**Kick-off: tilt-tray parcel sorting robot**

A rental firm leases sorting fleets to parcel hubs for their busy months. It needs a low, battery-driven robot that carries one parcel across a tiled deck and tips it sideways into a chute. The fleets move from site to site, are lifted and knocked by temporary staff, and work long shifts. Plan for 3,000 robots a year.

**Work**
- Parcels up to 380 x 330 mm and 5 kg. An overweight parcel of 15 kg (150 N) on the level tray must do no damage.
- 2.5 m/s loaded. Stop from that speed within 1.2 m, also when the supply fails.
- Tip within 1 s and level again within 1 s. Parcels with a friction of up to 0.5 must leave.
- A half-tipped tray must not drop when the supply fails.

**Site**
- Tiles are 600 mm square, with steps of up to 2 mm. Turning on the spot, the robot may sweep a circle of 560 mm.
- Chutes lie on the right. Their near edge is 300 mm from the tile's centre.
- No part of the robot may rise above 550 mm during tipping.
- The floor has magnetic strips and a 13.56 MHz tag in each tile. Orders come by radio at 868 MHz. The robot must notice an obstacle ahead.
- Dusty halls, 0 to 40 °C.

**Charging**
- 4 hours of work per charge, and a recharge within 15 minutes.
- The docks exist. Two sprung jaws, one above the other, close on a tongue 60 mm wide and 8 mm thick, centred 68 mm above the floor. They supply up to 45 A and push with up to 160 N.

**People**
- One person lifts it: 15 kg at most.
- Keep 25 mm between the moving tray and the body, as ISO 13854 asks for fingers.

We have our own machining, sheet-metal, welding and assembly halls. Foundries, forges, extruders, moulders, spring and rubber makers and electronics houses work for us outside.

---

**What the deck and the parcel ask**

I plan on 13.5 kg for the robot, so 18.5 kg moves with a normal parcel and 28.5 kg with an overweight one. Stopping from 2.5 m/s in 1.2 m takes 2.5²/(2 × 1.2) = 2.6 m/s², or 48 N at the floor.

The circle of 560 mm limits the tray. A stiff carton of 380 x 330 has a diagonal of 503. With a sloping flank of about 50 all round, the tray would sweep over 600. I therefore make the tray 496 x 386 over its edges, though the largest cartons then ride on its rim. In plan the body is a circle of 500, flattened at the sides for the wheels.

**Where the tray hinges**

A hinge in the middle looks natural, but it fails here. The lip lies 193 from the middle and 170 high, and its slope rises at 30 degrees. To fall at 30 degrees it must turn through 60. About any central hinge below the tray's floor at 147, the lip would then end below the deck.

I put the hinge under the right rim, 180 from the middle and 93 high. Tipped, the lip stands 253 out and 120 high, and the far edge rises to 455. A 5 kg parcel at the lip is 64 outside the middle of the tyre: 49 N × 0.064 = 3.1 N m, against about 132 N × 0.189 = 25 N m from the robot.

The tray's underside passes 63 from the hinge, and the shell's shoulder reaches 38 from it. That leaves 25 for a finger.

**Two arms through a closed deck**

The right wheel's arch fills the middle of that side, so the arms stand ahead of it, at 62 and 124. One arm on each side of the wheel would hold the tray more evenly, but the hinge line would then depend on two brackets on a thin plate. One bracket holds hinge and motor together.

The arms are goosenecks of 10 mm 6061. Their necks are arcs about the hinge, so they slide through two short, collared ports at every angle. The ports leave 3.5 mm at each neck's sides and toe, where it sways under load. An 8 mm aluminium carrier on the necks runs back under the tray. On the level, four rubber rests share the parcel's weight with the arms.

**Moving 5 kg in under a second**

Parcel and tray, about 6.5 kg at 180 mm, ask for 11.5 N m at the hinge. With 15 kg it is 29. A gearmotor of 12.5 N m rated and 25 peak, set directly on the hinge, would be nearly used up by a normal parcel and would fail with a heavy one.

A crank of 23, a link of 97 and a lever of 49 serve better:
- **Force:** as the lift starts, the link pulls 47 from the hinge: 11.5 / 0.047 = 245 N, so at most 5.6 N m at the crank. With 15 kg it is at most 14.
- **Time:** the crank turns 170 degrees at 257 degrees a second, which takes 0.66 s.
- **Holding:** crank and link are in line at both ends of the stroke, so the tray stays level or tipped without current.
- **Bearings:** 245 N on a single bush, which bears on about 8 x 8 mm, is 3.8 MPa. The M6 rod ends are rated at 6.8 kN.

**Wheels that leave room for the battery**

Geared motors of the tilt drive's size are 114 long. Two of them would leave 104 of the 332 mm between the tyres, and the battery with its strap needs 106. I use direct hub motors inside the 76 mm tyres. At 630 rpm they give 2.5 m/s. Two of 1.2 N m push with 2 × 1.2 / 0.038 = 63 N, against the 48 required.

Each motor turns on two sealed 6001 bearings about a fixed 12 mm shaft of 42CrMo4, clamped inboard. With a centred 15 kg parcel a tyre carries up to 140 N, 53 mm outside the clamp. That is 7.4 N m, or about 49 MPa in the tube before the clamp's flat is counted. Flat and clamping pressure must still be added. The 7 mm bore takes the motor's leads.

**Keeping the tyres on the tiles**

With two fixed castors, 185 ahead and 165 behind, both trailing by 15, a 2 mm step under the front one would raise the axle by 2 × 180/350 = 1 mm. The chassis sinks only about 1 mm between the tyres, so they would lose nearly all grip. I fix the front castor and put the rear one on a sprung arm that lets it rise 3 mm. The spring presses the arm on its lower buffer with 1.07 N/mm × 17 mm = 18 N.

**Energy and the dock**

The robot draws about 35 W. A 23 V, 6 Ah pack would hold 138 Wh and last 3.9 hours, so I take 7 Ah, or 161 Wh. Filling the pack within 15 minutes several times a day would wear out common lithium-ion cells, so I choose lithium titanate. At 45 A, 7 Ah take 9 minutes. The pack is 79 high and lifts its strap to 113 above the floor, where the ribs under the deck would touch it. Over the battery they are therefore lower and end at 116.

The rear socket has the docks' tongue, with a nickel-plated copper contact on each face. It stands on the chassis, so the shell doesn't feel the push.

**Finding the way**

Four bars of Hall sensors form a square under the chassis, with the tag reader in its middle. The plate is cut away over the middle of the reader, and the hatch below is polycarbonate, so no metal plate lies between them and the floor. The obstacle sensor looks through the front window. A whip aerial stands on the chassis under the plastic shell.

**How 3,000 a year are made**

- **Shell, skirt and tray** are injection moulded in PC-ABS and ABS, with 1 degree of draft on most walls. Vacuum forming would give the tray no ribs or bosses. Shell and skirt meet on a wavy seam that rises over the wheels. The shell needs one slide, for the window.
- **Chassis, brackets, arms and carrier** are laser cut, and bent where needed. They have many holes and need no press tools. Holes that must line up are drilled or reamed in jigs.
- **Shafts, rotor rings and hub covers** are turned, the covers with spigot and bearing seat in one chucking.
- **Bought parts** include stators, magnets, bearings, gearmotor, castors, rod ends, battery, buttons and posts.

**Wires**

No wire crosses the tray's hinge. Wheel leads leave through the hollow shafts and are potted there. The long harnesses on the chassis are tied to a bar across two posts and to small bridges cut in the chassis. The shell's two plugs are pulled as it is lifted.

**Building and opening it**

The chassis gets its nuts, floor sensors, castor mounts, socket, battery and boards, then the finished tilt unit and the posts. The skirt goes on from below, and the castors through it. The hub motors slide in from the sides and are clamped. Shell, carrier and tray follow.

For service, four screws free the tray, four the carrier and seven the shell. A wheel's clamp lies inside, so changing a wheel means lifting the shell. A worn tyre takes its rotor ring with it. For a rental fleet I would keep complete hub motors as spares.

**Check against the brief**

- **Parcel size:** met for bags. Missed for stiff cartons of full size, whose corners lie 13 to 20 mm outside the rim, depending on which way they are turned. At its corners the rim must reach beyond the carton's 252 from the middle; the circle allows 280.
- **5 kg and 150 N:** drives sized for 5 kg; 150 N on the level tray to be tested.
- **2.5 m/s:** not shown. 630 rpm × π × 0.076 m = 2.5 m/s holds at the motors' 24 V, but the pack gives 23 and falls to 18. The winding must be chosen for the loaded speed at the lowest voltage.
- **Stop in 1.2 m:** 0.92 m at rated torque, but it asks for a tyre friction of about 0.5. To be tested on dusty tiles. Without supply, relays short the motors, and I estimate 1.1 m, to be tested. Nothing holds the wheels at a standstill.
- **Tipping in 1 s:** 0.66 s each way plus the motor's ramps; to be tested.
- **Friction 0.5:** met, up to 0.58.
- **Supply failure:** missed, the shorted tilt motor slows a half-raised tray but doesn't hold it; to be tested. The motor needs a spring-closed brake with a hand release that is worked from outside the shell; 14 / 70 = 0.2 N m ahead of its 70:1 gearbox holds even 15 kg.
- **Sweep of 560:** met, 504.
- **Steps of 2 mm:** the travel suffices, as a step at the front moves the rear castor 2.1 of its 3 mm. The tyres' grip meanwhile is to be tested.
- **Chute:** the lip ends 47 short of the edge, or 47 − 19 × sin 60° = 31 once the tray is raised for fingers. To be tested with slow bags.
- **550 high:** met, 455, or 455 + 19 × cos 60° = 465 with the raised tray.
- **Strips, tags, radio, obstacles:** to be tested.
- **Dust and 40 °C:** bearings are sealed, but the motors are closed in by their covers. Their temperature is to be tested. Dust can enter past the arms' necks, so the boards need a coating. Whether the pack may be charged at 0 °C is a question for its maker.
- **4 hours:** met on paper: 161 Wh / 35 W = 4.6 h, and still 4 h at 40 W. That is a new pack: below 140 / 161 = 87% of its capacity it falls short, so its ageing decides whether it must be larger.
- **Recharge:** 7 / 45 × 60 = 9 minutes at full current; to be tested with the dock.
- **Dock:** tongue sizes met: 60 wide, 4 + 2 × 2 = 8 thick, centred at 68. The sprung jaws must take up about 1 mm of height, as the chassis sinks by that under its own weight. The 160 N push is to be tested. It exceeds the robot's weight of 132 N, so the tyres can't hold against it. I ask the buyer whether it lasts once the jaws have closed; if so, the robot needs a catch, and I must know what on the existing docks it can grip.
- **15 kg:** 13.5 kg estimated. The 1.5 left must also cover tilt brake, wider rim, grips and any catch or larger pack, so the sum is to be redone with them.
- **Lifting and knocks:** not shown. The body needs grips, or staff will lift the robot by its tray. Knocks on rim and wheels are to be tested.
- **25 mm for fingers:** round the hinge, 63 − 38 = 25 leaves nothing for tolerances or droop; the higher tray asked for below widens this gap, but the necks keep only 64 − 38 = 26, so their arcs need a slightly larger radius. Missed under the tray, whose carrier closes to 8 mm above the deck. There the driver limits its force over the last 15 degrees, to be tested. Over the ports' collars only 6 are left, so tray and carrier must go up by 19, as 6 + 19 = 25, and the rests, which still close on the tray, must yield to a finger. That leaves more of the 150 N to the arms.

One more weak spot is the tray's tail. It hangs behind the arms and should droop by 1 to 2 mm while tipping 5 kg. The stress in carrier and necks has yet to be calculated, also for 15 kg.

**Open points**, none of them in the model below yet:
- **Before release:** tilt brake, finger gaps, rim corners, wheel motors' winding, grips, coated boards, the buyer's answer on the dock, the pack maker's on ageing and charging at 0 °C.

design.py (build123d, millimetres) builds the pieces and their assembly, and ends with product, the parts list, where each made piece names the folder of its shop programs. Its other words: bodies: what moves as one, the first standing still; joins: how the copies of a body hold; joints: a tree, each at 0 in the pose drawn; stops: copies that meet at the end of a range; loops: pins that close a linkage; rolls: how it runs on the floor; springs: their two ends; order: each copy with the way it comes from, and how far; show: about six seconds of the product at work; along: threaded on before the wire is fixed; carries: the load of its use; yearly: how many are made in a year; spec: the ratings, loads, sizes and flows of such a product; drives: what moves each axis; tools: tool points with their payload; harnesses: wires and cables with their ends, holds and runs, cut to length. Part 1 of 3:

FILE: design.py
import math
from functools import cache

from build123d import *


# Tilt-tray parcel sorting robot. +X is forward, the tray tips to the right (-Y).

# ---- Body: in plan a circle about the middle of the axle, flattened at both sides
BODY_R, BODY_HALF, SIDE_R, CORNER_R = 250, 202, 1100, 70
DRAFT = 1
SHELL_WALL = 3
RIM_Z, DECK_Z = 131, 123
SHOULDER_R = 19
DISH_INSET, DECK_INSET = 24, 30  # top and foot of the slope from rim to deck
SEAM_LOW, SEAM_WHEEL, SEAM_REAR, SEAM_FRONT = 43, 80, 86, 52
SEAM_X, SEAM_Y = 162, 178  # where the waves of the seam are lowest
POCKET_W, POCKET_Z, POCKET_WALL = 12, 107, 2.4  # screw pockets in the shoulder
POCKETS = [(x, s * y, s * way) for x, y, way in ((61, 186, 87), (-61, 186, 93), (158, 172, 61), (-198, 127, 147)) for s in (1, -1)]
SHELL_SCREWS = [(x, y) for x, y, _ in POCKETS[:1] + POCKETS[2:]]  # the pocket over the tray's hinge is blind
PORT_GAP, PORT_HEEL = 3.5, 0.8  # round each arm in the deck: at its toe and sides, where it sways under a parcel, and at its heel
PORT_CORNER, PORT_COLLAR = 1.6, 2  # the collar keeps spills out
WINDOW = [(155, 105), (150, 94), (56, 94), (51, 82)]  # y, z of its left half
WINDOW_X, WINDOW_LAP, WINDOW_WALL, WINDOW_GAP = 180, 5, 2.5, 0.3
EYE_Z, EYE_PANE, EYE_GAP, EYE_CHIP, EYE_PITCH = 93.5, 1.5, 1, 1.6, 4  # obstacle sensor: pane and air before it, its height, emitter to receiver
EYE_HOLES, EYE_STUD, EYE_HEAD, EYE_GASKET, EYE_GASKET_T = 34, 3, (5, 1.6), (12, 8), 1.5
EYE_X = BODY_R - (EYE_Z - SEAM_LOW) * math.tan(math.radians(DRAFT)) - EYE_PANE - EYE_GAP - EYE_CHIP
BUTTON_X, BUTTON_PITCH, BUTTON_D = -207, 25, 16
REST_X, REST_Y, REST_D, REST_H = 194, 62, 18, 30  # the level tray squeezes the rests by about 1
REST_NECK = 12
RESTS = [(a * REST_X, b * REST_Y) for a in (1, -1) for b in (1, -1)]
SKIRT_Z, SKIRT_INSET = 10, 5.8  # its underside; how far its foot lies inside the shell
SKIRT_WALL, SKIRT_LAP = 2.5, 8
WELL_HALF, WELL_Y, WELL_BLEND = 41, 141.5, 2.5  # wheel arches, roofed at the height of the seam
WELL_CORNER, WELL_EDGE, WELL_HOLE = 8, 6, 14  # their radii in plan and at the roof, and the hole for the shaft
SKIRT_SCREWS = [(x, s * y) for x, y in ((175, 110), (-70, 165), (-195, 90)) for s in (1, -1)]
COVER_SIDE, COVER_T, COVER_LEDGE, COVER_PITCH, COVER_HOLE = 230, 2, 9, 216, 3.8  # the holes allow for the skirt's shrinkage
SOCKET_W, SOCKET_LOW, SOCKET_TOP, SOCKET_DEPTH, SOCKET_WALL = 80, 45, 89, 24, 3
SOCKET_X, TONGUE_Z, TONGUE_W, TONGUE_T, TONGUE_L = -225, 68, 60, 4, 21
NOSE_L, NOSE_TIP = 5, 3  # the ramp that spreads the jaws of the dock
FOOT_L, SOCKET_FOOT, SOCKET_BOLT_X, SOCKET_BOLT_Y, TERMINAL_Y = 20, 110, 11, 46, 18
FOOT_T, FOOT_WEB, FOOT_FILLET, GUSSET_L = 4, 20, 1.5, 34  # each foot lies between a low web and a gusset as high as the hood
FIN_H = 26  # between the terminals, clear of the rear castor's dome
CONTACT_T, CONTACT_TAIL, TERMINAL_WASHER = 2, 16, (11, 5.3, 1.2)  # the washer to DIN 6796

# ---- Tray
TRAY_Z, TRAY_WALL, TRAY_KNEE = 147, 3.5, 0.25
# A quarter of its underside from tip to side: floor x, floor y, edge x, edge y, edge z.
TRAY_ROWS = [(184, 0, 248, 0, 206), (182, 30, 245, 40, 202), (175, 58, 235, 78, 193), (165, 84, 219, 113, 183), (151, 105, 196, 143, 176),
             (134, 120, 169, 166, 172), (113, 130, 139, 181, 170), (88, 135, 105, 188, 170), (60, 137.5, 71, 191, 170), (30, 138.5, 36, 192.5, 170), (0, 139, 0, 193, 170)]
RUNNERS, RUNNER_PITCH, RUNNER_W, RUNNER_H = 5, 60, 3, 1  # low ribs up the side that the parcel leaves by
RUNNER_RISE = (-0.7, 0, 0.7, 1, 1)  # their height from floor to edge, in RUNNER_H: they grow out of the slope without a step
RIB_H, RIB_T, RIB_PITCH, RIB_ROWS, RIB_L, TRAY_BOSS, SPRUE_BOSS = 8, 2, 20, 9, 290, 12.5, 5.4  # under the floor
TRAY_SLEEVE, SLEEVE_BORE, SLEEVE_FLANGE, SLEEVE_FLANGE_T = 7, 4.2, 11, 1.8
TRAY_SCREW_Y = 40

# ---- Chassis
PLATE_Z, PLATE_T, PLATE_INSET = 22, 3, 9
PLATE_TOP = PLATE_Z + PLATE_T
SHEET, THIN, BEND_R = 2, 1.5, 2
POST_L, POST_AF = 75, 7
LACING_AT, LACING_SPAN, LACING_W, LACING_T = (-134, 1.5, -8), 127, 10, 5  # the cables' bar, turned to clear the screws of battery and boards
LACING_HOLES = [(0, s * LACING_SPAN / 2) for s in (1, -1)]
TIE_BARS = [(x, -29) for x in (120, 55, -48)]
CLEAR = {3: 3.4, 4: 4.5, 5: 5.5, 6: 6.6, 8: 8.5}
CLINCH = {3: (4.2, 6.3), 4: (5.4, 7.9), 5: (6.4, 8.7)}  # hole, body
PITCH = {3: 0.5, 4: 0.7, 5: 0.8, 6: 1, 8: 1.25}
SUNK = 2.24  # head of an ISO 10642 screw, in diameters

# ---- Hub motors. Stations are distances from the middle of the robot.
TYRE_D, TYRE_AT, TYRE_W, TYRE_LIP = 76, 166, 46, 58
AXLE_Z = TYRE_D / 2
CAP_D, CAP_T, CAP_RIM, CAP_CIRCLE, WHEEL_ANGLE = 53, 3.5, 1, 23, -15
RING_D, RING_BORE, RING_AT, RING_L, RING_CIRCLE, RING_SCREWS, RING_TAP = 66, 54, 153, 55, 60, 6, 7
BEARING_BORE, BEARING_D, BEARING_W = 12, 28, 8  # 6001-2RS, with C3 play for the tight seats
INNER_BEARING_AT, OUTER_BEARING_AT = 146, 196
FLANGE_T, SPIGOT_L, LIP_T, PILOT_D = 3, 4, 2.5, 10  # of the covers
CAP_AT = RING_AT + RING_L + FLANGE_T
STATOR_D, STATOR_BORE, STATOR_AT, STATOR_L, STATOR_TEETH, COIL_HEAD = 49, 15, 166, 26, 18, 3
MAGNET_BORE, MAGNET_AT, MAGNET_L, POLES = 50, 160, 32, 20
SHAFT_AT, COLLAR_D, LEAD_BORE, FLAT_DEPTH = 105, 17, 7, 1
LEAD_SLOT_AT, LEAD_SLOT_L, LEAD_SLOT_W = 159, 9, 6.5
BOARD_SEAT_AT, BOARD_SEAT_D, BOARD_FLAT = 162.4, 19, 7  # the shoulder and the flat that place and clock the motor board
BOND = 0.04  # play of a seat for retaining compound
ENCODER_RING, ENCODER_POLES, ENCODER_RECESS = (40, 34, 3), 58, 1  # 160 counts a pair of poles: 4640 a turn
STATOR_KEY, STATOR_KEY_L = 5, 16  # DIN 6885
KEY_SEAT = {4: 2.5, 5: 3}  # DIN 6885: depth in the shaft
KEY_WAY = {4: 1.8, 5: 2.3}  # and in the hub
BLOCK_AT, BLOCK_L, BLOCK_W, BLOCK_GAP, BLOCK_BOLTS, DOWEL_X = 122, 28, 54, 0.5, (24, 16), 21
DOWEL_SLOT = (5.5, 4.2)  # a block's front dowel places it in a reamed hole of the chassis, its rear one aims it in this slot
BLOCK_SEAT = BEARING_BORE + 0.04
BLOCK_H = AXLE_Z + BEARING_BORE / 2 - FLAT_DEPTH - BLOCK_GAP - PLATE_TOP
CLAMP_W, CLAMP_T = 40, 10

# ---- Castors: the front one is fixed, the rear one sprung
FRONT_CASTOR_X, REAR_CASTOR_X = 185, -165
CASTOR_D, CASTOR_W, CASTOR_H, CASTOR_TRAIL, CASTOR_PLATE, CASTOR_HOLES = 40, 18, 55, 15, 45, 35
CHASSIS_SAG = 1  # the chassis sinks so far between the tyres under the robot's own weight; the castors are seated that much higher, so that the tyres carry it
CASTOR_Z = CASTOR_H + CHASSIS_SAG
CASTOR_ROOM, GUARD_WALL, GUARD_TOP, GUARD_WINDOW = 40, 2, CASTOR_Z - 1, 47.5  # the skirt closes over each castor; its plate fills the window, and bridge or arm laps it
BRIDGE_W, BRIDGE_HALF, BRIDGE_FOOT, BRIDGE_BOLTS = 54, 46, 66, (30, 116)
PIVOT_Y, PIVOT_Z, EAR_R, SPRING_Y = 54, CASTOR_Z - 14, 10, -52
SWING_LIFT = 6.5  # at the spring, between two rubber buffers; the castor rises 3
SHIM = (12, 6, 1)  # under the post, picked on a flat plate so that the arm just lies on its lower buffer: the preload then takes no weight off the tyres
SWING_W, SWING_TIP, PIVOT_BOLTS = 62, -67, 26
SPRING_D, SPRING_WIRE, SPRING_COILS, SPRING_FITTED, SPRING_FREE = 19, 1.5, 9, 29, 46  # 18 N, which a start at rated torque with 5 kg doesn't overcome; 25 N at the upper buffer
STOP_D, GUIDE_D, SPIGOT_D, SPRING_CAP_D, SPRING_CAP_T, BUFFER_T = 16, 8, 15, 21, 2, 3

# ---- Tilt drive: crank and link stand at dead centre at both ends of the stroke
ARM_X, ARM_T = (62, 124), 10
BRACE_AT, BRACE_D, BRACE_L, BRACE_TAP = (22, -20), 20, ARM_X[1] - ARM_X[0] - ARM_T, 17  # keeps the arms in step
HINGE_Y, HINGE_Z = -180, 93  # straight under the rim, so that tray, carrier and necks swing round the shoulder with a finger's gap of 25 (ISO 13854)
HINGE_D, HINGE_TAP, BUSH_D, BUSH_FLANGE = 8, 9, 10, 1
HINGE_BODY, RELIEF_D, RELIEF_W = 12, 7.6, 1.6  # the hinge shaft between the bushes' flanges, and the groove at each of its shoulders
TILT = 60  # the tray's lip, which rises at 30 degrees, then falls at 30: a parcel leaves up to a friction of 0.58
THROW, LINK_L, LEVER, LEVER_ANGLE = 23, 97, 49, -85
HUB_R, LEVER_R, NECK_IN, NECK_OUT = 8.5, 9, 64, 86  # the neck is an arc about the hinge and fills its port at every angle
CARRIER_T, CARRIER_END, PRONG_W, CROTCH_Y, NECK_SCREWS, NECK_TAP = 8, 48, 16, -68, (65, 76), 13.5
CARRIER_TAIL, CARRIER_FLARE = -132, 24  # it runs back under the tray's last cross rib
CARRIER_WINDOWS = [(75, 111, -44), (-50, 42, -30), (-118, -68, -32)]  # from x, to x, from y
CARRIER_Z = TRAY_Z - RIB_H - CARRIER_T
NECK_TOP, NECK_PORT = CARRIER_Z - HINGE_Z, DECK_Z - SHELL_WALL - HINGE_Z
NECK_HEEL, NECK_TOE = (HINGE_Y + math.sqrt(r ** 2 - z ** 2) for r, z in ((NECK_IN, NECK_TOP), (NECK_OUT, NECK_PORT)))
END_PLAY = 0.2
FRAME_X, FRAME_Y, FRAME_T, FRAME_BEND, CHEEK_TOP = sum(ARM_X) / 2, (-176, -37), 5, 6.5, HINGE_Z + HUB_R - PLATE_TOP
FRAME_HALF = (ARM_X[1] - ARM_X[0] + ARM_T) / 2 + BUSH_FLANGE + END_PLAY + FRAME_T
HINGE_L = 2 * (FRAME_HALF - FRAME_T)
HINGE_JOURNAL = (HINGE_L - BRACE_L) / 2 + BUSH_FLANGE + END_PLAY
PIVOT_HALF = SWING_W / 2 + BUSH_FLANGE + END_PLAY + SHEET
FRAME_BOLTS = [(FRAME_X + x, y) for x, y in ((0, -138), (17, -138), (-18, -45), (17, -45))]  # clear of crank, link and brace from above
MOTOR_X = FRAME_X - FRAME_HALF
MOTOR_D, GEARBOX_L, MOTOR_L, MOTOR_BOSS, MOTOR_CIRCLE, MOTOR_SHAFT, MOTOR_KEY, MOTOR_KEY_L = 52, 54, 60, 28, 42, 12, 4, 16
CRANK_T, CRANK_HUB, CRANK_EYE, CRANK_SPACER = 15, 14, 9, 3
FLAG_AT, FLAG_ANGLE, FLAG_R = 35, 45, 4  # the crank's lobe that the home sensor sees
BALL_W, BALL_D, ROD_END_L, SPACER_D, LINK_ROD = 9, 12.7, 30, 9, 55  # rod ends M6, ISO 12240-4
CRANK_X = ARM_X[0] - ARM_T / 2  # close to the gearbox's bearing
LINK_X = CRANK_X + CRANK_T + CRANK_SPACER + BALL_W / 2
LINK_SPACER, ARM_SPACER = (abs(x - LINK_X) - (ARM_T + BALL_W) / 2 for x in ARM_X)
CHORD = 2 * LEVER * math.sin(math.radians(TILT / 2))
LINK_ANGLE, TIPPED_ANGLE = (LEVER_ANGLE + 90 + TILT / 2 - math.degrees(math.acos((4 * LINK_L * THROW + s * CHORD ** 2) / (2 * CHORD * (LINK_L + s * THROW)))) for s in (1, -1))
CRANK_SWEEP = round(180 + TIPPED_ANGLE - LINK_ANGLE, 1)
LINK_WAY = Vector(0, 1, 0).rotate(Axis.X, LINK_ANGLE)
LEVER_PIN = Vector(LINK_X, HINGE_Y, HINGE_Z) + Vector(0, LEVER, 0).rotate(Axis.X, LEVER_ANGLE)
CRANK_PIN = LEVER_PIN + LINK_WAY * LINK_L
CRANK_AXIS = CRANK_PIN + LINK_WAY * THROW
CLIP_GROOVE, CLIP_T, PIN_END = 6, 0.7, 3  # DIN 6799
SENSOR_D, SENSOR_L, SENSOR_X = 8, 40, MOTOR_X + FRAME_T  # flush with the cheek, 1.2 off the crank
HOME = CRANK_AXIS - LINK_WAY.rotate(Axis.X, FLAG_ANGLE) * FLAG_AT

# ---- Battery and boards
PACK, PACK_AT = (220, 100, 79), (10, 30)
PAD_W, PAD_X, PAD_T, PAD_SET = 30, 85, 5, 3.5  # foam, free and squeezed
STRAP_W, STRAP_PLAY, STRAP_FOOT, STRAP_HOLES, STRAP_TAB = 50, 1, 130, (246, 28), 25
BOARD_T, BOARD_STANDOFF, FLOOR_STANDOFF, BOARD_MARGIN = 1.6, 10, 6, 4
DRIVER, CONTROLLER, POWER, READER, HALL_BAR, FRONT_BOARD = (97, 56), (70, 56), (84, 74), (92, 92), (150, 20), (42, 15)
TILT_NOTCH = (36.5, -10.5)  # the tilt driver is as long as a wheel's, less the corner beyond this point, where the controller lies
DRIVERS_AT = [(-76, 132.5, -90), (-76, -132.5, 90)]  # left wheel, right wheel: x, y, turn
TILT_DRIVER_AT, CONTROLLER_AT, POWER_AT = (-143, -119.5, 90), (-96, -54, 0), (-145, 113, 90)
PACK_SOCKET, PACK_SOCKET_AT = (10, 10.4, 21.4), (-37, 52)  # XT90, in the pack's rear end
AERIAL_AT, AERIAL_BASE, AERIAL_L = (180, -90), (16, 12), 88  # a quarter wave at 868 MHz, upright on the chassis as its ground plane
BAR_AT, BAR_HOLES, BACKING = 92, 140, (154, 24)
HALL_BOARD_D, LAND_R = 48, 14.5
READER_PLUG, RADIO_PLUG, RADIO_PLUG_H = (-20, -28), (27, -15), 1.25
DRIVE_PLUG, DRIVE_PEGS = (-21.5, 2), [(-3, s * 10.87) for s in (1, -1)]  # Mega-Fit 2 x 3 on the power board
BOARD_Z, FLOOR_BOARD_Z = PLATE_Z + BOARD_STANDOFF, PLATE_TOP - FLOOR_STANDOFF

UP = (Align.CENTER, Align.CENTER, Align.MIN)
DOWN = (Align.CENTER, Align.CENTER, Align.MAX)


# ---------------------------------------------------------------- shared sketches and forms
def lean(rise, angle=DRAFT):
    return rise * math.tan(math.radians(angle))


def polar(r, angle, about=(0, 0)):
    return about[0] + r * math.cos(math.radians(angle)), about[1] + r * math.sin(math.radians(angle))


def grid(dx, dy, about=(0, 0)):
    return [(about[0] + a * dx / 2, about[1] + b * dy / 2) for a in (1, -1) for b in (1, -1)]


def board_holes(size):
    return grid(size[0] - 2 * BOARD_MARGIN, size[1] - 2 * BOARD_MARGIN)


def laid(points, x, y, turn):
    """Points of a unit that lies turned at x, y on the chassis."""
    return [tuple(Vector(*p).rotate(Axis.Z, turn) + Vector(x, y))[:2] for p in points]


def chamfered(corners):
    """A turned contour from its corners (diameter, z) or (diameter, z, chamfer)."""
    points = []
    for before, corner, after in zip(corners[-1:] + corners[:-1], corners, corners[1:] + corners[:1]):
        here = Vector(corner[0] / 2, corner[1])
        cuts = [here + (Vector(n[0] / 2, n[1]) - here).normalized() * corner[2] for n in (before, after)] if len(corner) > 2 else [here]
        points += [(2 * p.X, p.Y) for p in cuts]
    return points


def half_section(corners):
    return Face(Wire.make_polygon([(d / 2, 0, z) for d, z in chamfered(corners)]))


def outline(corners, plane=Plane.XY):
    """A polygon from its corners (u, v) or (u, v, radius)."""
    turn = sum(a[0] * b[1] - b[0] * a[1] for a, b in zip(corners, corners[1:] + corners[:1]))
    face = Face(Wire.make_polygon([c[:2] for c in (corners if turn > 0 else corners[::-1])]))
    for u, v, radius in (c for c in corners if len(c) > 2):
        face = face.fillet_2d(radius, [face.vertices().sort_by_distance((u, v, 0))[0]])
    return face.moved(plane.location)


def hat(half, foot, height, t, plane):
    """Section of a bent hat: half its outer width, half its width over the feet, and its height."""
    outer = [(foot, t), (half, t, BEND_R), (half, height, BEND_R + t)]
    inner = [(half - t, height - t, BEND_R), (half - t, 0, BEND_R + t), (foot, 0)]
    right = inner + outer
    return outline(right + [(-c[0], *c[1:]) for c in right[::-1]], plane)


def channel(half, height, plane, sheet=SHEET, bend=BEND_R):
    """Section of a bent U whose back lies on v = 0; a negative height opens it downward."""
    t = math.copysign(sheet, height)
    right = [(half, 0, bend + sheet), (half, height), (half - sheet, height), (half - sheet, t, bend)]
    return outline(right + [(-c[0], *c[1:]) for c in right[::-1]], plane)


def round_the_body(corners):
    """A solid with flat top and bottom whose flank (inset, z, radius) runs round the body's eight arcs."""
    back = SIDE_R - BODY_HALF
    y = ((SIDE_R - CORNER_R) ** 2 - (BODY_R - CORNER_R) ** 2 - back ** 2) / (2 * back)
    x = math.sqrt((BODY_R - CORNER_R) ** 2 - y ** 2)
    a, b = math.degrees(math.atan2(y, x)), math.degrees(math.atan2(y + back, x))
    arcs = [((0, 0), BODY_R, -a, a), ((x, y), CORNER_R, a, b), ((0, -back), SIDE_R, b, 180 - b), ((-x, y), CORNER_R, 180 - b, 180 - a)]
    section = outline([(-CORNER_R, corners[0][1]), *((-c[0], *c[1:]) for c in corners), (-CORNER_R, corners[-1][1])])
    flank = [e for e in section.edges() if e.bounding_box().min.X > 1 - CORNER_R]
    faces = []
    for centre, radius, start, end in arcs:
        place = Plane(polar(radius, start, centre), x_dir=polar(1, start), z_dir=polar(1, start - 90)).location
        faces += [Face.revolve(e.moved(place), end - start, Axis(centre, (0, 0, 1))) for e in flank]
    faces += [f.rotate(Axis.Z, 180) for f in faces]
    for z in (corners[0][1], corners[-1][1]):
        rim = [e for f in faces for e in f.edges() if all(abs((e @ t).Z - z) < 1e-6 for t in (0, 0.5, 1))]
        faces.append(Face(Wire(rim)))
    return Solid(Shell(faces)).fix()


@cache
def shell_body(inset):
    """The shell as one solid, drawn in by inset: wall, round shoulder, rim and sunken deck."""
    slide = inset * math.tan(math.atan2(RIM_Z - DECK_Z, DECK_INSET - DISH_INSET) / 2)
    top = RIM_Z - inset
    return round_the_body([(inset - lean(SEAM_LOW), 0), (inset + lean(top - SEAM_LOW), top, SHOULDER_R - inset),
                           (DISH_INSET - slide, top, 1 if inset else 6), (DECK_INSET - slide, DECK_Z - inset, 2 + inset)])


@cache
def skirt_body(inset):
    """The skirt as one solid, drawn in by inset."""
    return round_the_body([(SKIRT_INSET + inset, SKIRT_Z + inset, 4 - inset), (SKIRT_INSET + inset - lean(RIM_Z - SKIRT_Z), RIM_Z + inset)])


@cache
def below_seam(lift):
    """All that lies under the wavy seam between shell and skirt, raised by lift."""
    far, low, ends = BODY_R + 80, SEAM_LOW + lift, SEAM_X + 1
    waves = [(Plane.XZ.offset(-far), SEAM_X, SEAM_WHEEL, 2 * far), (Plane.YZ.offset(ends), SEAM_Y, SEAM_FRONT, far - ends), (Plane.YZ.offset(-far), SEAM_Y, SEAM_REAR, far - ends)]
    with BuildPart(mode=Mode.PRIVATE) as below:
        with Locations((0, 0, low)):
            Box(2 * far, 2 * far, 100, align=DOWN)
        for plane, reach, top, length in waves:
            with BuildSketch(plane):
                with BuildLine():
                    for s in (1, -1):
                        Bezier((0, top + lift), (0.3 * s * reach, top + lift), (0.7 * s * reach, low), (s * reach, low))
                    Polyline((-reach, low), (-reach, 0), (reach, 0), (reach, low))
                make_face()
            extrude(amount=length, dir=plane.z_dir)
    return below.part


def window_prism(grow, draft=0):
    """The window's outline, grown all round, pushed through the front wall."""
    with BuildPart(mode=Mode.PRIVATE) as prism:
        with BuildSketch(Plane.YZ.offset(WINDOW_X)) as pane:
            add(outline(WINDOW + [(-y, z) for y, z in WINDOW[::-1]]))
            if grow:
                offset(amount=grow, kind=Kind.INTERSECTION)
            fillet(pane.vertices(), 1.5)
        extrude(amount=BODY_R + (5 if draft else 70) - WINDOW_X, dir=(1, 0, 0), taper=draft)
    return prism.part


def socket_notch(edge, way):
    """The notch for the charging socket: its closed edge at that height, open upward (1) or downward (-1)."""
    half, end = SOCKET_W / 2 + 0.5, edge - 0.5 * way
    corners = [(half, end, 5), (half + lean(70), end + 70 * way), (-half - lean(70), end + 70 * way), (-half, end, 5)]
    return Solid.extrude(outline(corners, Plane.YZ.offset(SOCKET_X)), (-100, 0, 0))


def pocket(x, y, way, grow, z):
    """Plan of a screw pocket, open outward."""
    with BuildSketch(Plane((x, y, z), x_dir=polar(1, way), z_dir=(0, 0, 1)), mode=Mode.PRIVATE) as plan:
        SlotCenterPoint((15, 0), (30, 0), POCKET_W + 2 * grow)
    return plan.sketch


# ---------------------------------------------------------------- shell, skirt and their fittings
def arm_ports(grow, low, high, draft):
    """The two ports for the arms' necks, grown all round."""
    start, end = NECK_HEEL - PORT_HEEL, NECK_TOE + PORT_GAP
    with BuildPart(mode=Mode.PRIVATE) as ports:
        with BuildSketch(Plane.XY.offset(low)), Locations(*[(x, (start + end) / 2) for x in ARM_X]):
            RectangleRounded(ARM_T + 2 * (PORT_GAP + grow), end - start + 2 * grow, PORT_CORNER + grow)
        extrude(amount=high - low, taper=draft)
    return ports.part


@cache
def shell_outside():
    with BuildPart(mode=Mode.PRIVATE) as outside:
        add(shell_body(0))
        add(arm_ports(PORT_COLLAR, DECK_Z - 1, DECK_Z + PORT_COLLAR, DRAFT))
    return outside.part


@cache
def shell_openings():
    """What the cavity's steel forms in the shell: screw pockets, arm ports, holes for rests and buttons."""
    seat = PLATE_TOP + POST_L + SHELL_WALL
    with BuildPart(mode=Mode.PRIVATE) as openings:
        for x, y, way in POCKETS:
            extrude(pocket(x, y, way, 0, POCKET_Z), RIM_Z + 2 - POCKET_Z, taper=-DRAFT)
        with Locations(*[(x, y, seat) for x, y in SHELL_SCREWS]):
            Cone(4.1, 4.25, POCKET_Z + 1 - seat, align=UP)
            Cylinder(CLEAR[4] / 2, 2 * SHELL_WALL + 2)
        add(arm_ports(0, DECK_Z - SHELL_WALL - 1, DECK_Z + PORT_COLLAR + 1, -DRAFT))
        with BuildSketch(Plane.XY.offset(DECK_Z - SHELL_WALL - 1)):
            with Locations(*RESTS):
                Circle(REST_NECK / 2)
            with Locations((BUTTON_X, 0)), GridLocations(0, BUTTON_PITCH, 1, 3):
                Circle(BUTTON_D / 2 + 0.1)
        extrude(amount=SHELL_WALL + 2)
    return openings.part


@cache
def shell_room():
    """The room inside the shell, less the pockets' bosses and the ribs under the deck."""
    under = DECK_Z - SHELL_WALL
    with BuildPart(mode=Mode.PRIVATE) as room:
        add(shell_body(SHELL_WALL))
        for x, y, way in POCKETS:
            extrude(pocket(x, y, way, POCKET_WALL, POCKET_Z - SHELL_WALL), RIM_Z - POCKET_Z + SHELL_WALL, taper=-DRAFT, mode=Mode.SUBTRACT)
        with Locations(*[(x, y, PLATE_TOP + POST_L) for x, y in SHELL_SCREWS]):
            Cone(6.6, 6.8, 5, align=UP, mode=Mode.SUBTRACT)
        for x, y, length, turn in ((0, 100, 320, 0), (0, 0, 320, 0), (-70, -100, 180, 0), (-90, 0, 300, 90), (10, 0, 300, 90), (155, 0, 230, 90)):
            with BuildSketch(Plane.XY.offset(under + 0.5)), Locations((x, y)):
                Rectangle(length, 1.8, rotation=turn)
            extrude(amount=-7.5, taper=DRAFT, mode=Mode.SUBTRACT)
        with BuildSketch(Plane.XY.offset(under - 8)), Locations(PACK_AT):  # the ribs are lower over the battery's strap
            Rectangle(PACK[0] + 20, PACK[1] + 20)
        extrude(amount=4, taper=DRAFT)
    return room.part


def make_shell():
    with BuildPart() as shell:
        add(shell_outside())
        add(shell_room(), mode=Mode.SUBTRACT)
        add(shell_openings(), mode=Mode.SUBTRACT)
        add(below_seam(0), mode=Mode.SUBTRACT)
        add(socket_notch(SOCKET_TOP, -1), mode=Mode.SUBTRACT)
        add(window_prism(0), mode=Mode.SUBTRACT)
    return shell.part


def wheel_wells(grow):
    with BuildPart(mode=Mode.PRIVATE) as wells:
        with BuildSketch(), GridLocations(0, 2 * WELL_Y + 100, 1, 2):
            RectangleRounded(2 * (WELL_HALF + grow) + 2, 100 + 2 * grow + 2, WELL_CORNER + grow)
        extrude(amount=SEAM_WHEEL + grow, taper=DRAFT)
        fillet(wells.edges().group_by(Axis.Z)[-1], WELL_EDGE + grow)
    return wells.part


def castor_wells(grow):
    radius, low, high = CASTOR_ROOM + grow, SKIRT_Z - 1, GUARD_TOP - GUARD_WALL + grow
    with BuildPart(mode=Mode.PRIVATE) as wells:
        with Locations((FRONT_CASTOR_X, 0, low), (REAR_CASTOR_X, 0, low)):
            Cone(radius, radius - lean(high - low), high - low, align=UP)
        fillet(wells.edges().group_by(Axis.Z)[-1], GUARD_WALL + grow)
    return wells.part


@cache
def skirt_outside():
    """The skirt as one solid, with its wheel arches blended into flank and underside."""
    with BuildPart(mode=Mode.PRIVATE) as outside:
        add(skirt_body(0))
        add(wheel_wells(0), mode=Mode.SUBTRACT)
        fillet(outside.edges(Select.NEW), WELL_BLEND)
    return outside.part


@cache
def skirt_openings():
    """What the cavity's steel forms in the skirt: screw wells, castor wells and the sensor hatch."""
    with BuildPart(mode=Mode.PRIVATE) as openings:
        with Locations(*[(x, y, PLATE_Z - SKIRT_WALL) for x, y in SKIRT_SCREWS]):
            Cone(4.8, 4.5, PLATE_Z - SKIRT_Z, align=DOWN)
            Cylinder(CLEAR[4] / 2, 2 * SKIRT_WALL + 2)
        add(castor_wells(0))
        with BuildSketch(Plane.XY.offset(GUARD_TOP + 1)), Locations((FRONT_CASTOR_X, 0), (REAR_CASTOR_X, 0)):
            RectangleRounded(GUARD_WINDOW, GUARD_WINDOW, 5)
        extrude(amount=-GUARD_WALL - 2, taper=-DRAFT)
        with BuildSketch(Plane.XY.offset(SKIRT_Z - 1)):
            RectangleRounded(COVER_SIDE - 2 * COVER_LEDGE, COVER_SIDE - 2 * COVER_LEDGE, 20)
        extrude(amount=COVER_T + SKIRT_WALL + 2)
        with BuildSketch(Plane.XY.offset(SKIRT_Z + COVER_T)):
            RectangleRounded(COVER_SIDE + 1, COVER_SIDE + 1, 6)
        extrude(amount=-COVER_T - 1, taper=-3)
        with Locations(*[(x, y, SKIRT_Z) for x, y in grid(COVER_PITCH, COVER_PITCH)]):
            Cylinder(2, COVER_T + 5.5, align=UP)  # for M3 inserts
    return openings.part


@cache
def skirt_room():
    """The room inside the skirt, less wells, bosses and the hatch's frame."""
    with BuildPart(mode=Mode.PRIVATE) as room:
        add(skirt_body(SKIRT_WALL))
        add(wheel_wells(SKIRT_WALL), mode=Mode.SUBTRACT)
        add(castor_wells(GUARD_WALL), mode=Mode.SUBTRACT)
        with Locations(*[(x, y, PLATE_Z) for x, y in SKIRT_SCREWS]):
            Cone(7.2, 6.9, PLATE_Z - SKIRT_Z, align=DOWN, mode=Mode.SUBTRACT)
        with BuildSketch(Plane.XY.offset(SKIRT_Z)):
            RectangleRounded(COVER_SIDE + 7, COVER_SIDE + 7, 9)
        extrude(amount=COVER_T + SKIRT_WALL, taper=3, mode=Mode.SUBTRACT)
        with Locations(*[(x, y, SKIRT_Z) for x, y in grid(COVER_PITCH, COVER_PITCH)]):
            Cone(4.4, 4.1, COVER_T + 7.5, align=UP, mode=Mode.SUBTRACT)
    return room.part


@cache
def skirt_height():
    """All that lies under the skirt's upper edge or round its castor domes, with the notch for the socket."""
    with BuildPart(mode=Mode.PRIVATE) as height:
        add(below_seam(SKIRT_LAP))
        add(castor_wells(2 * GUARD_WALL))
        add(socket_notch(SOCKET_LOW, 1), mode=Mode.SUBTRACT)
    return height.part


def make_skirt():
    with BuildPart() as skirt:
        add(skirt_outside())
        add(skirt_room(), mode=Mode.SUBTRACT)
        add(skirt_openings(), mode=Mode.SUBTRACT)
        add(skirt_height(), mode=Mode.INTERSECT)
        with Locations(Plane.XZ), Locations((0, AXLE_Z)):
            Hole(WELL_HOLE / 2)
    return skirt.part


def window_layer(grow, inset, draft=0.6):
    return window_prism(grow, draft).intersect(shell_body(inset)).solid()


EYE_PLANE = Plane.YZ.offset(EYE_X).shift_origin((EYE_X, 0, EYE_Z))
EYE_STUDS = [(a * EYE_HOLES / 2, 0) for a in (1, -1)]


def eye_pocket():
    """A polished flat that thins the pane before the obstacle sensor and seats its gasket."""
    with BuildPart(mode=Mode.PRIVATE) as recess:
        with BuildSketch(EYE_PLANE.offset(EYE_CHIP + EYE_GAP)):
            RectangleRounded(EYE_GASKET[0] + 0.4, EYE_GASKET[1] + 0.4, 2)
        extrude(amount=-WINDOW_WALL, taper=-10)
    return recess.part


def eye_studs(staked):
    """Two shouldered studs for the front board, as moulded or with their heads staked hot."""
    (head, high), seat = EYE_HEAD, EYE_HEAD[0] + 0.5
    tip = -BOARD_T - high * (1 if staked else (head / EYE_STUD) ** 2)
    end = [(EYE_STUD, -BOARD_T), (head, -BOARD_T), (head, tip)] if staked else [(EYE_STUD, tip)]
    with BuildPart(mode=Mode.PRIVATE) as studs:
        stud = revolve(half_section([(0, 2), (seat, 2), (seat, 0), (EYE_STUD, 0), *end, (0, tip)]), Axis.Z, mode=Mode.PRIVATE)
        with Locations(EYE_PLANE), Locations(*EYE_STUDS):
            add(stud)
    return studs.part


def make_eye_gasket():
    """Black foam whose web keeps the emitter's light on the pane from the receiver."""
    return flat(EYE_GASKET, EYE_GASKET_T, [(a * EYE_PITCH / 2, 0) for a in (1, -1)], EYE_PITCH - 1.5)


def make_window(staked=True):
    """A tinted pane, flush with the shell, bonded behind it by its flange. It carries the front board."""
    with BuildPart() as window:
        add(window_layer(-WINDOW_GAP, 0))
        add(window_layer(WINDOW_LAP, SHELL_WALL + 0.1, 0))
        add(window_layer(-WINDOW_WALL, WINDOW_WALL), mode=Mode.SUBTRACT)
        add(shell_body(SHELL_WALL + 2.1), mode=Mode.SUBTRACT)
        add(eye_pocket(), mode=Mode.SUBTRACT)
        add(eye_studs(staked))
    return window.part


def make_rest():
    """A hollow rubber buffer whose barb is pushed through the deck."""
    r, neck = REST_D / 2, REST_NECK / 2
    with BuildPart() as rest:
        revolve(outline([(0, REST_H), (r - 0.3, REST_H, 5), (r, 0), (neck, 0), (neck, -SHELL_WALL), (neck + 0.8, -SHELL_WALL), (neck + 0.8, -SHELL_WALL - 0.6),
                         (neck - 0.8, -SHELL_WALL - 4), (3.6, -SHELL_WALL - 4), (3.2, REST_H - 5.5, 2), (0, REST_H - 5.5)], Plane.XZ), Axis.Z)
    return rest.part


def make_sensor_cover():
    with BuildPart() as cover:
        with BuildSketch():
            RectangleRounded(COVER_SIDE, COVER_SIDE, 6)
            with Locations(*grid(COVER_PITCH, COVER_PITCH)):
                Circle(COVER_HOLE / 2, mode=Mode.SUBTRACT)
        extrude(amount=COVER_T)
    return cover.part


CONTACTS = [Rot(turn, 0, 0) * Pos(0, 0, TONGUE_T / 2) for turn in (0, 180)]  # plus above, minus below


def tongue():
    """The core between the contacts, and the nose that rises flush with their faces."""
    half, back = TONGUE_W / 2 - 2, NOSE_L - TONGUE_L
    side = [(1, TONGUE_T / 2), (back, TONGUE_T / 2), (back, TONGUE_T / 2 + CONTACT_T), (-TONGUE_L, NOSE_TIP / 2)]
    plan = [(1, half), (-TONGUE_L - 1, half - lean(TONGUE_L))]
    with BuildPart(mode=Mode.PRIVATE) as core:
        extrude(outline(side + [(x, -z) for x, z in side[::-1]], Plane.XZ), TONGUE_W, both=True)
        extrude(outline(plan + [(x, -y) for x, y in plan[::-1]]), TONGUE_W, both=True, mode=Mode.INTERSECT)
    return core.part


def socket_feet(foot, top):
    """Two channels whose tall inner sides stand behind the hood's walls and lead the dock's push into the chassis; only their soles have no draft."""
    inner, outer, floor = SOCKET_W / 2, SOCKET_FOOT / 2, foot + FOOT_T
    section = [(inner - SOCKET_WALL, foot - 1), (inner, foot - 1), (inner, foot), (outer, foot), (outer, foot + FOOT_WEB), (outer - SOCKET_WALL, foot + FOOT_WEB),
               (outer - SOCKET_WALL, floor, FOOT_FILLET), (inner, floor, FOOT_FILLET), (inner, top), (inner - SOCKET_WALL, top)]
    with BuildPart(mode=Mode.PRIVATE) as feet:
        extrude(outline(section, Plane.YZ.offset(SOCKET_WALL)), GUSSET_L, taper=0.5)
        extrude(outline([(0, foot), (GUSSET_L, foot), (GUSSET_L, floor + 3), (SOCKET_WALL + 1, top + 1), (0, top + 1)], Plane.XZ), SOCKET_FOOT, both=True, mode=Mode.INTERSECT)
        extrude(outline([(FOOT_L, outer + 1), (FOOT_L, inner + 3.5, 2), (GUSSET_L + 1, inner + 2), (GUSSET_L + 1, outer + 1)]), foot - 1, mode=Mode.SUBTRACT)  # clears the castor's pivot
        mirror(about=Plane.XZ)
    return feet.part


def make_charge_socket(drilled=True):
    """A hood round a tongue that the dock's jaws grip from above and below, moulded round its two contacts. Origin: the tongue's root."""
    foot, top, middle = PLATE_TOP - TONGUE_Z, SOCKET_TOP - TONGUE_Z, (SOCKET_LOW + SOCKET_TOP) / 2 - TONGUE_Z
    half = SOCKET_W / 2 + 1
    with BuildPart() as socket:
        right = [(SOCKET_FOOT / 2, foot), (SOCKET_FOOT / 2, foot + FOOT_WEB + 3, 3), (half, foot + 2 * FOOT_WEB, 5), (half, top + 1, 6)]
        extrude(outline(right + [(-c[0], *c[1:]) for c in right[::-1]], Plane.YZ), SOCKET_WALL)
        with BuildSketch(Plane.YZ), Locations((0, middle)):
            RectangleRounded(SOCKET_W, SOCKET_TOP - SOCKET_LOW, 5.5)
        extrude(amount=-SOCKET_DEPTH, taper=0.6)
        with BuildSketch(Plane.YZ), Locations((0, middle)):
            RectangleRounded(SOCKET_W - 2 * SOCKET_WALL, SOCKET_TOP - SOCKET_LOW - 2 * SOCKET_WALL, 2.5)
        extrude(amount=-SOCKET_DEPTH, taper=-0.6, mode=Mode.SUBTRACT)
        add(tongue())
        with BuildSketch(Plane.YZ.offset(SOCKET_WALL)):
            Rectangle(SOCKET_WALL - 0.5, FIN_H)  # the fin between the terminals
        extrude(amount=FOOT_L - SOCKET_WALL, taper=0.5)
        add(socket_feet(foot, top - 5))
        with Locations(*CONTACTS):
            add(make_charge_contact(), mode=Mode.SUBTRACT)
        if drilled:
            with Locations(*[(SOCKET_BOLT_X, s * SOCKET_BOLT_Y) for s in (1, -1)]):
                Hole(CLEAR[4] / 2)
    return socket.part


def make_charge_contact(pierced=True):
    half, a, b = TONGUE_W / 2, TERMINAL_Y - CONTACT_TAIL / 2, TERMINAL_Y + CONTACT_TAIL / 2
    front, shoulder = NOSE_L - TONGUE_L, SOCKET_WALL / 2
    with BuildPart(mode=Mode.PRIVATE) as contact:
        extrude(outline([(front, -half, 2), (shoulder, -half, 1), (shoulder, a, 1), (FOOT_L - 1, a, 3), (FOOT_L - 1, b, 3), (shoulder, b, 1), (shoulder, half, 1), (front, half, 2)]), CONTACT_T)
        if pierced:
            with Locations((SOCKET_BOLT_X, TERMINAL_Y)):
                Hole(CLEAR[5] / 2)
    return contact.part


# ---------------------------------------------------------------- tray
def tray_wire(t, above):
    """The tray's outline part of the way t from floor to edge, so far above its underside."""
    quarter = []
    for fx, fy, ex, ey, ez in TRAY_ROWS:
        foot, edge, run = Vector(fx, fy, 0), Vector(ex, ey, ez - TRAY_Z), Vector(ex - fx, ey - fy, 0)
        knee = foot + run * TRAY_KNEE
        way = ((knee - foot) * (1 - t) + (edge - knee) * t).normalized()
        normal = Vector(0, 0, math.hypot(way.X, way.Y)) - run.normalized() * way.Z
        quarter.append(foot * (1 - t) ** 2 + knee * (2 * t * (1 - t)) + edge * t ** 2 + normal * above)
    half = quarter + [Vector(-p.X, p.Y, p.Z) for p in quarter[-2::-1]]
    left = Edge.make_spline(half, [Vector(0, s * half[1].Y, 0) for s in (1, -1)], parameters=list(range(len(half))), scale=False)
    return Wire([left, left.rotate(Axis.Z, 180)])


def tray_skin(above, rise=(0, 0, 0, 0, 0)):
    """Floor and flank of the tray, so far above its underside, and higher by rise on the way from floor to edge."""
    wires = [tray_wire(k / 4, above + more) for k, more in enumerate(rise)]
    return [Face(wires[0]), *Shell.make_loft(wires).faces()]


def tray_rim(low, high):
    return Shell.make_loft([tray_wire(1, low), tray_wire(1, high)], ruled=True).faces()


def tray_dish(low, high, rise=(0, 0, 0, 0, 0)):
    return Solid(Shell([*tray_skin(low), *tray_rim(low, high + rise[-1]), *tray_skin(high, rise)])).fix()


TRAY_SCREWS = [(x, s * TRAY_SCREW_Y) for x in ARM_X for s in (1, -1)]


@cache
def tray_runners():
    """Five low ribs that keep bags from clinging to the slope."""
    floor, edge = TRAY_ROWS[-1][1], TRAY_ROWS[-1][3]
    with BuildPart(mode=Mode.PRIVATE) as runners:
        with BuildSketch(), Locations((0, 13 - (floor + edge) / 2)), GridLocations(RUNNER_PITCH, 0, RUNNERS, 1):
            SlotOverall(edge - floor, RUNNER_W, rotation=90)
        extrude(amount=40, taper=DRAFT)
        add(tray_dish(TRAY_WALL / 2, TRAY_WALL, [RUNNER_H * share for share in RUNNER_RISE]), mode=Mode.INTERSECT)
    return runners.part


@cache
def tray_ribs():
    """The grid of ribs under the floor, with four screw bosses and the sprue's boss."""
    root = Plane.XY.offset(0.5)
    with BuildPart(mode=Mode.PRIVATE) as ribs:
        with BuildSketch(root), GridLocations(0, RIB_PITCH, 1, RIB_ROWS):
            Rectangle(RIB_L, RIB_T)
        extrude(amount=-RIB_H - 0.5, taper=DRAFT)
        with BuildSketch(root), Locations(*[(x, 0) for x in (0, *ARM_X, *(-x for x in ARM_X))]):
            Rectangle(RIB_T, RIB_ROWS * RIB_PITCH)
        extrude(amount=-RIB_H - 0.5, taper=DRAFT)
        with BuildSketch(root):
            Circle(SPRUE_BOSS / 2)
            with Locations(*TRAY_SCREWS):
                Circle(TRAY_BOSS / 2)
        extrude(amount=-RIB_H - 0.5, taper=DRAFT)
    return ribs.part


@cache
def tray_holes():
    bore, recess, seat = TRAY_SLEEVE - 0.08, SLEEVE_FLANGE + 0.1, TRAY_WALL - SLEEVE_FLANGE_T  # tight on the sleeve
    with BuildPart(mode=Mode.PRIVATE) as holes:
        hole = revolve(half_section([(0, -RIB_H - 1), (bore, -RIB_H - 1), (bore, seat), (recess, seat), (recess + 0.1, TRAY_WALL + 1), (0, TRAY_WALL + 1)]), Axis.Z, mode=Mode.PRIVATE)
        with Locations(*TRAY_SCREWS):
            add(hole)
    return holes.part


SLEEVE_L = RIB_H + TRAY_WALL
SLEEVE_TURN = ([(TRAY_SLEEVE, 0, 0.3), (TRAY_SLEEVE, SLEEVE_L - SLEEVE_FLANGE_T), (SLEEVE_FLANGE, SLEEVE_L - SLEEVE_FLANGE_T), (SLEEVE_FLANGE, SLEEVE_L)],
               [(SLEEVE_BORE, SLEEVE_L, (SUNK * 4 - SLEEVE_BORE) / 2), (SLEEVE_BORE, 0, 0.2)])


def make_tray_sleeve():
    """The screw's cone seats in it, so that the preload goes to the carrier; its flange lies flush in the floor and holds the boss down."""
    return revolved(SLEEVE_TURN)


def make_tray():
    with BuildPart() as tray:
        add(tray_dish(0, TRAY_WALL))
        add(tray_runners())
        add(tray_ribs())
        add(tray_holes(), mode=Mode.SUBTRACT)
    return tray.part


# ---------------------------------------------------------------- hub motor: along Z, outward; X is up
SHAFT_L = OUTER_BEARING_AT + BEARING_W - SHAFT_AT
COLLAR = (INNER_BEARING_AT + BEARING_W - SHAFT_AT, STATOR_AT - SHAFT_AT)
LEAD_DEPTH = LEAD_SLOT_AT + LEAD_SLOT_L / 2 - SHAFT_AT
KEY_AT = STATOR_AT + STATOR_L / 2
OUTER_L, INNER_AT = CAP_AT - OUTER_BEARING_AT, INNER_BEARING_AT - LIP_T
INNER_L, INNER_FLANGE = RING_AT + SPIGOT_L - INNER_AT, RING_AT - INNER_AT
JOURNAL, HOUSING, STATOR_SEAT = BEARING_BORE - 0.01, BEARING_D - 0.026, STATOR_BORE - BOND  # g6 under the rings that stand; P7 round those that turn, still tight at 70 C
SHOULDER, BOARD_SEAT = SHAFT_L - BEARING_W - END_PLAY, BOARD_SEAT_AT - SHAFT_AT
MAGNET_STOP, ENCODER_SEAT = MAGNET_AT + MAGNET_L - OUTER_BEARING_AT, ENCODER_RING[0] + 2 * BOND  # the magnet ring stops on the rim of the outer cover
# Turned contours as (diameter, z, chamfer): the outside from z = 0 on, then the bore on the way back.
SHAFT_TURN = ([(JOURNAL, 0, 0.8), (JOURNAL, COLLAR[0]), (COLLAR_D, COLLAR[0], 0.3), (COLLAR_D, BOARD_SEAT), (BOARD_SEAT_D, BOARD_SEAT), (BOARD_SEAT_D, COLLAR[1], 0.3),
               (STATOR_SEAT, COLLAR[1]), (STATOR_SEAT, SHOULDER, 0.5), (JOURNAL, SHOULDER), (JOURNAL, SHAFT_L, 0.8)],
              [(0, SHAFT_L), (0, LEAD_DEPTH + lean(LEAD_BORE / 2, 20)), (LEAD_BORE, LEAD_DEPTH), (LEAD_BORE, 0, 0.5)])
RING_TURN = ([(RING_D, 0, 0.3), (RING_D, RING_L, 0.3)], [(RING_BORE, RING_L, 0.5), (RING_BORE, 0, 0.5)])

OUTER_TURN = ([(RING_BORE - BOND, MAGNET_STOP, 0.5), (RING_BORE - BOND, OUTER_L - FLANGE_T), (TYRE_LIP - 1, OUTER_L - FLANGE_T), (TYRE_LIP - 1, OUTER_L, 0.5)],
              [(PILOT_D, OUTER_L, 0.5), (PILOT_D, BEARING_W + 1), (BEARING_D - 4, BEARING_W + 1), (BEARING_D - 4, BEARING_W), (HOUSING, BEARING_W), (HOUSING, 0, 0.5),
               (MAGNET_BORE, 0), (MAGNET_BORE, MAGNET_STOP, 0.3)])
INNER_TURN = ([(BEARING_D + 8, 0, 1), (BEARING_D + 8, INNER_FLANGE - FLANGE_T), (RING_D, INNER_FLANGE - FLANGE_T, 0.3), (RING_D, INNER_FLANGE), (RING_BORE - 0.03, INNER_FLANGE), (RING_BORE - 0.03, INNER_L, 0.5)],
              [(ENCODER_SEAT, INNER_L, 0.3), (ENCODER_SEAT, INNER_L - ENCODER_RECESS), (HOUSING, INNER_L - ENCODER_RECESS, 0.8), (HOUSING, LIP_T), (BEARING_D - 5, LIP_T), (BEARING_D - 5, 0, 0.3)])
CAP_TURN = ([(PILOT_D - 0.05, -2, 0.5), (PILOT_D - 0.05, 0), (CAP_D, 0), (CAP_D, CAP_T + CAP_RIM, 1.5)],
            [(CAP_D - 6, CAP_T + CAP_RIM), (CAP_D - 12, CAP_T), (0, CAP_T), (0, -2)])


def turned(contours):
    return half_section(contours[0] + contours[1])


def make_wheel_shaft():
    with BuildPart() as shaft:
        revolve(turned(SHAFT_TURN), Axis.Z)
        with Locations((BEARING_BORE / 2, 0, BLOCK_AT - SHAFT_AT)):  # the flat under the clamp
            Box(2 * FLAT_DEPTH, BEARING_BORE, BLOCK_L + 0.2, mode=Mode.SUBTRACT)
        with Locations((COLLAR_D / 2, 0, BOARD_SEAT)):  # the flat that clocks the motor board to the stator's key
            Box(COLLAR_D - 2 * BOARD_FLAT, COLLAR_D, BOARD_SEAT - COLLAR[0], align=DOWN, mode=Mode.SUBTRACT)
        for floor, at, length, width in ((0, LEAD_SLOT_AT, LEAD_SLOT_L, LEAD_SLOT_W), (STATOR_BORE / 2 - KEY_SEAT[STATOR_KEY], KEY_AT, STATOR_KEY_L, STATOR_KEY)):
            with BuildSketch(Plane.YZ.offset(floor)), Locations((0, at - SHAFT_AT)):
                SlotOverall(length, width, rotation=90)
            extrude(amount=COLLAR_D, mode=Mode.SUBTRACT)
    return shaft.part


def blind_thread(d, depth):
    """A tapped hole from z = 0 upward, with the tap drill's run-out and point."""
    core, bottom = round(d - PITCH[d], 1), depth + 3 * PITCH[d]
    return Solid.revolve(half_section([(0, 0), (d, 0), (d, depth), (core, depth), (core, bottom), (0, bottom + 0.3 * core)]), 360, Axis.Z)


def make_rotor_ring():
    with BuildPart() as ring:
        revolve(turned(RING_TURN), Axis.Z)
        with PolarLocations(RING_CIRCLE / 2, RING_SCREWS):
            add(blind_thread(3, RING_TAP), mode=Mode.SUBTRACT)
    return ring.part


def make_outer_cover():
    with BuildPart() as cover:
        revolve(turned(OUTER_TURN), Axis.Z)
        with PolarLocations(CAP_CIRCLE / 2, 3):
            Hole(2)  # M4
    return cover.part


def make_inner_cover():
    with BuildPart() as cover:
        revolve(turned(INNER_TURN), Axis.Z)
        with PolarLocations(RING_CIRCLE / 2, RING_SCREWS):
            Hole(CLEAR[3] / 2)
    return cover.part


def make_hub_cap():
    with BuildPart() as cap:
        revolve(turned(CAP_TURN), Axis.Z)
        with Locations((0, 0, CAP_T)), PolarLocations(CAP_CIRCLE / 2, 3):
            CounterSinkHole(CLEAR[4] / 2, SUNK * 4 / 2, counter_sink_angle=90)
    return cap.part


def make_tyre():
    """Crowned polyurethane, moulded on the ring and over its outer end."""
    r, seat, end = TYRE_D / 2, RING_D / 2, RING_AT + RING_L - TYRE_AT
    with BuildPart() as tyre:
        with BuildSketch(Plane.XZ):
            with BuildLine():
                tread = ThreePointArc((r - 1, 5), (r, TYRE_W / 2 - 1), (r - 1, TYRE_W - 7))
                TangentArc(tread @ 1, (seat - 1, TYRE_W), tangent=tread % 1)
                Polyline((seat - 1, TYRE_W), (TYRE_LIP / 2 + 0.5, TYRE_W), (TYRE_LIP / 2, end), (seat - 0.3, end), (seat, end - 0.3), (seat, 0), (seat + 1, 0))
                TangentArc(tread @ 0, (seat + 1, 0), tangent=-(tread % 0))
            make_face()
        revolve(axis=Axis.Z)
    return tyre.part


def make_stator():
    with BuildPart() as core:
        with BuildSketch():
            Circle(STATOR_D / 2)
            Circle(STATOR_D / 2 - 1.2, mode=Mode.SUBTRACT)
            with PolarLocations(STATOR_D / 2, STATOR_TEETH, 180 / STATOR_TEETH):
                Rectangle(4, 1.8, mode=Mode.SUBTRACT)
            with PolarLocations(STATOR_D / 2 - 6.5, STATOR_TEETH):
                Rectangle(12, 2.2)
            Circle(STATOR_D / 2 - 11)
            Circle(STATOR_BORE / 2, mode=Mode.SUBTRACT)
            with Locations((STATOR_BORE / 2, 0)):
                Rectangle(2 * KEY_WAY[STATOR_KEY], STATOR_KEY + 0.03, mode=Mode.SUBTRACT)
        extrude(amount=STATOR_L)
    return core.part


def make_winding():
    """One coil round each tooth, joined by the links of the three phases."""
    inner, outer = STATOR_D / 2 - 10.5, STATOR_D / 2 - 1.8
    with BuildPart() as winding:
        with BuildSketch(Plane.XY.offset(-COIL_HEAD)), PolarLocations(0, STATOR_TEETH):
            add(outline([(inner, -2.1), (outer, -3.6), (outer, 3.6), (inner, 2.1)]))
        extrude(amount=STATOR_L + 2 * COIL_HEAD)
        with PolarLocations(STATOR_D / 2 - 6.5, STATOR_TEETH):
            Box(12, 2.2, STATOR_L, align=UP, mode=Mode.SUBTRACT)
        with BuildSketch(Plane.XY.offset(-COIL_HEAD)):
            Circle(inner + 1)
            Circle(inner - 1.5, mode=Mode.SUBTRACT)
        extrude(amount=COIL_HEAD - 1)
    return winding.part


def make_magnet_ring():
    with BuildPart() as ring:
        with BuildSketch():
            Circle(RING_BORE / 2 - 0.05)
            Circle(MAGNET_BORE / 2, mode=Mode.SUBTRACT)
            with PolarLocations(MAGNET_BORE / 2, POLES):
                Rectangle(2.4, 0.6, mode=Mode.SUBTRACT)
        extrude(amount=MAGNET_L)
    return ring.part


def sleeve(outer, bore, length, edge=0):
    with BuildPart() as ring:
        Cylinder(outer / 2, length, align=UP)
        Hole(bore / 2)
        if edge:
            chamfer(ring.edges().filter_by(GeomType.CIRCLE), edge)
    return ring.part


def make_encoder_ring():
    return sleeve(*ENCODER_RING, 0.3)


def make_bearing_inner():
    return sleeve(17.1, BEARING_BORE, BEARING_W, 0.3)


def make_bearing_outer():
    return sleeve(BEARING_D, 17.5, BEARING_W, 0.3)


def make_key(width, length):
    with BuildPart() as key:
        with BuildSketch():
            SlotOverall(length, width)
        extrude(amount=width)
        chamfer(key.faces().filter_by(Plane.XY).edges(), (width - 2) / 10)
    return key.part


def block_section(stock=0):
    """The axle block's extruded section; stock is left in the seat for milling."""
    r, half, bolts = BLOCK_SEAT / 2 - stock, BLOCK_W / 2, CLAMP_W / 2 - 3
    with BuildSketch(mode=Mode.PRIVATE) as section:
        add(outline([(-half, 0, 1), (half, 0, 1), (half, 8, 1), (bolts, 8, 1), (bolts, BLOCK_H, 1), (-bolts, BLOCK_H, 1), (-bolts, 8, 1), (-half, 8, 1)]))
        SlotCenterPoint((0, AXLE_Z), (0, AXLE_Z - PLATE_TOP), 2 * r, mode=Mode.SUBTRACT)
    return section.sketch


def make_axle_block():
    """Section in XY with Y up; the shaft lies along Z."""
    with BuildPart() as block:
        extrude(block_section(), BLOCK_L / 2, both=True)
        with BuildSketch(Plane.XZ):
            with Locations(*grid(*BLOCK_BOLTS)):
                Circle(CLEAR[4] / 2)
            with Locations((DOWEL_X, 0), (-DOWEL_X, 0)):
                Circle(2)
        extrude(amount=-BLOCK_H, mode=Mode.SUBTRACT)
    return block.part


def make_axle_clamp():
    """Four M4 at 2 N m press it on the flat with 10 kN: 310 MPa in the hollow shaft, which yields at 750."""
    return flat((CLAMP_W, BLOCK_L), CLAMP_T, grid(*BLOCK_BOLTS), CLEAR[4])


# ---------------------------------------------------------------- chassis and what stands on it
TIE_POSTS = laid(LACING_HOLES, *LACING_AT)
POSTS = SHELL_SCREWS + TIE_POSTS
AXLE_BOLTS = [p for s in (1, -1) for p in grid(*BLOCK_BOLTS, (0, s * BLOCK_AT))]
DOWELS = [(a * DOWEL_X, s * BLOCK_AT) for s in (1, -1) for a in (1, -1)]
FRONT_DOWELS, REAR_DOWELS = DOWELS[::2], DOWELS[1::2]
SPRING_AT = (REAR_CASTOR_X, SPRING_Y)
BRACKET_BOLTS = grid(*BRIDGE_BOLTS, (FRONT_CASTOR_X, 0)) + [(REAR_CASTOR_X + a * PIVOT_BOLTS / 2, PIVOT_Y) for a in (1, -1)]
SOCKET_BOLTS = [(SOCKET_X + SOCKET_BOLT_X, s * SOCKET_BOLT_Y) for s in (1, -1)]
STRAP_BOLTS = grid(*STRAP_HOLES, PACK_AT)
M4_NUTS, M5_NUTS = BRACKET_BOLTS + SOCKET_BOLTS + STRAP_BOLTS + AXLE_BOLTS, FRAME_BOLTS + [SPRING_AT]
BARS_AT = [(*polar(BAR_AT, turn + 90), turn) for turn in (0, 90, 180, 270)]  # left, rear, right, front
BAR_SCREWS = [(a * BAR_HOLES / 2, 0) for a in (1, -1)]
TILT_HOLES = [(min(x, TILT_NOTCH[0] - 2 * BOARD_MARGIN) if y < 0 else x, y) for x, y in board_holes(DRIVER)]
BOARD_SCREWS = [p for holes, at in [*((board_holes(DRIVER), at) for at in DRIVERS_AT), (TILT_HOLES, TILT_DRIVER_AT), (board_holes(CONTROLLER), CONTROLLER_AT), (board_holes(POWER), POWER_AT)] for p in laid(holes, *at)]
FLOOR_SCREWS = [p for at in BARS_AT for p in laid(BAR_SCREWS, *at)] + board_holes(READER)


def flat(size, thickness, holes=(), d=0, corner=2):
    with BuildPart() as plate:
        with BuildSketch():
            RectangleRounded(*size, corner)
            if holes:
                with Locations(*holes):
                    Circle(d / 2, mode=Mode.SUBTRACT)
        extrude(amount=thickness)
    return plate.part
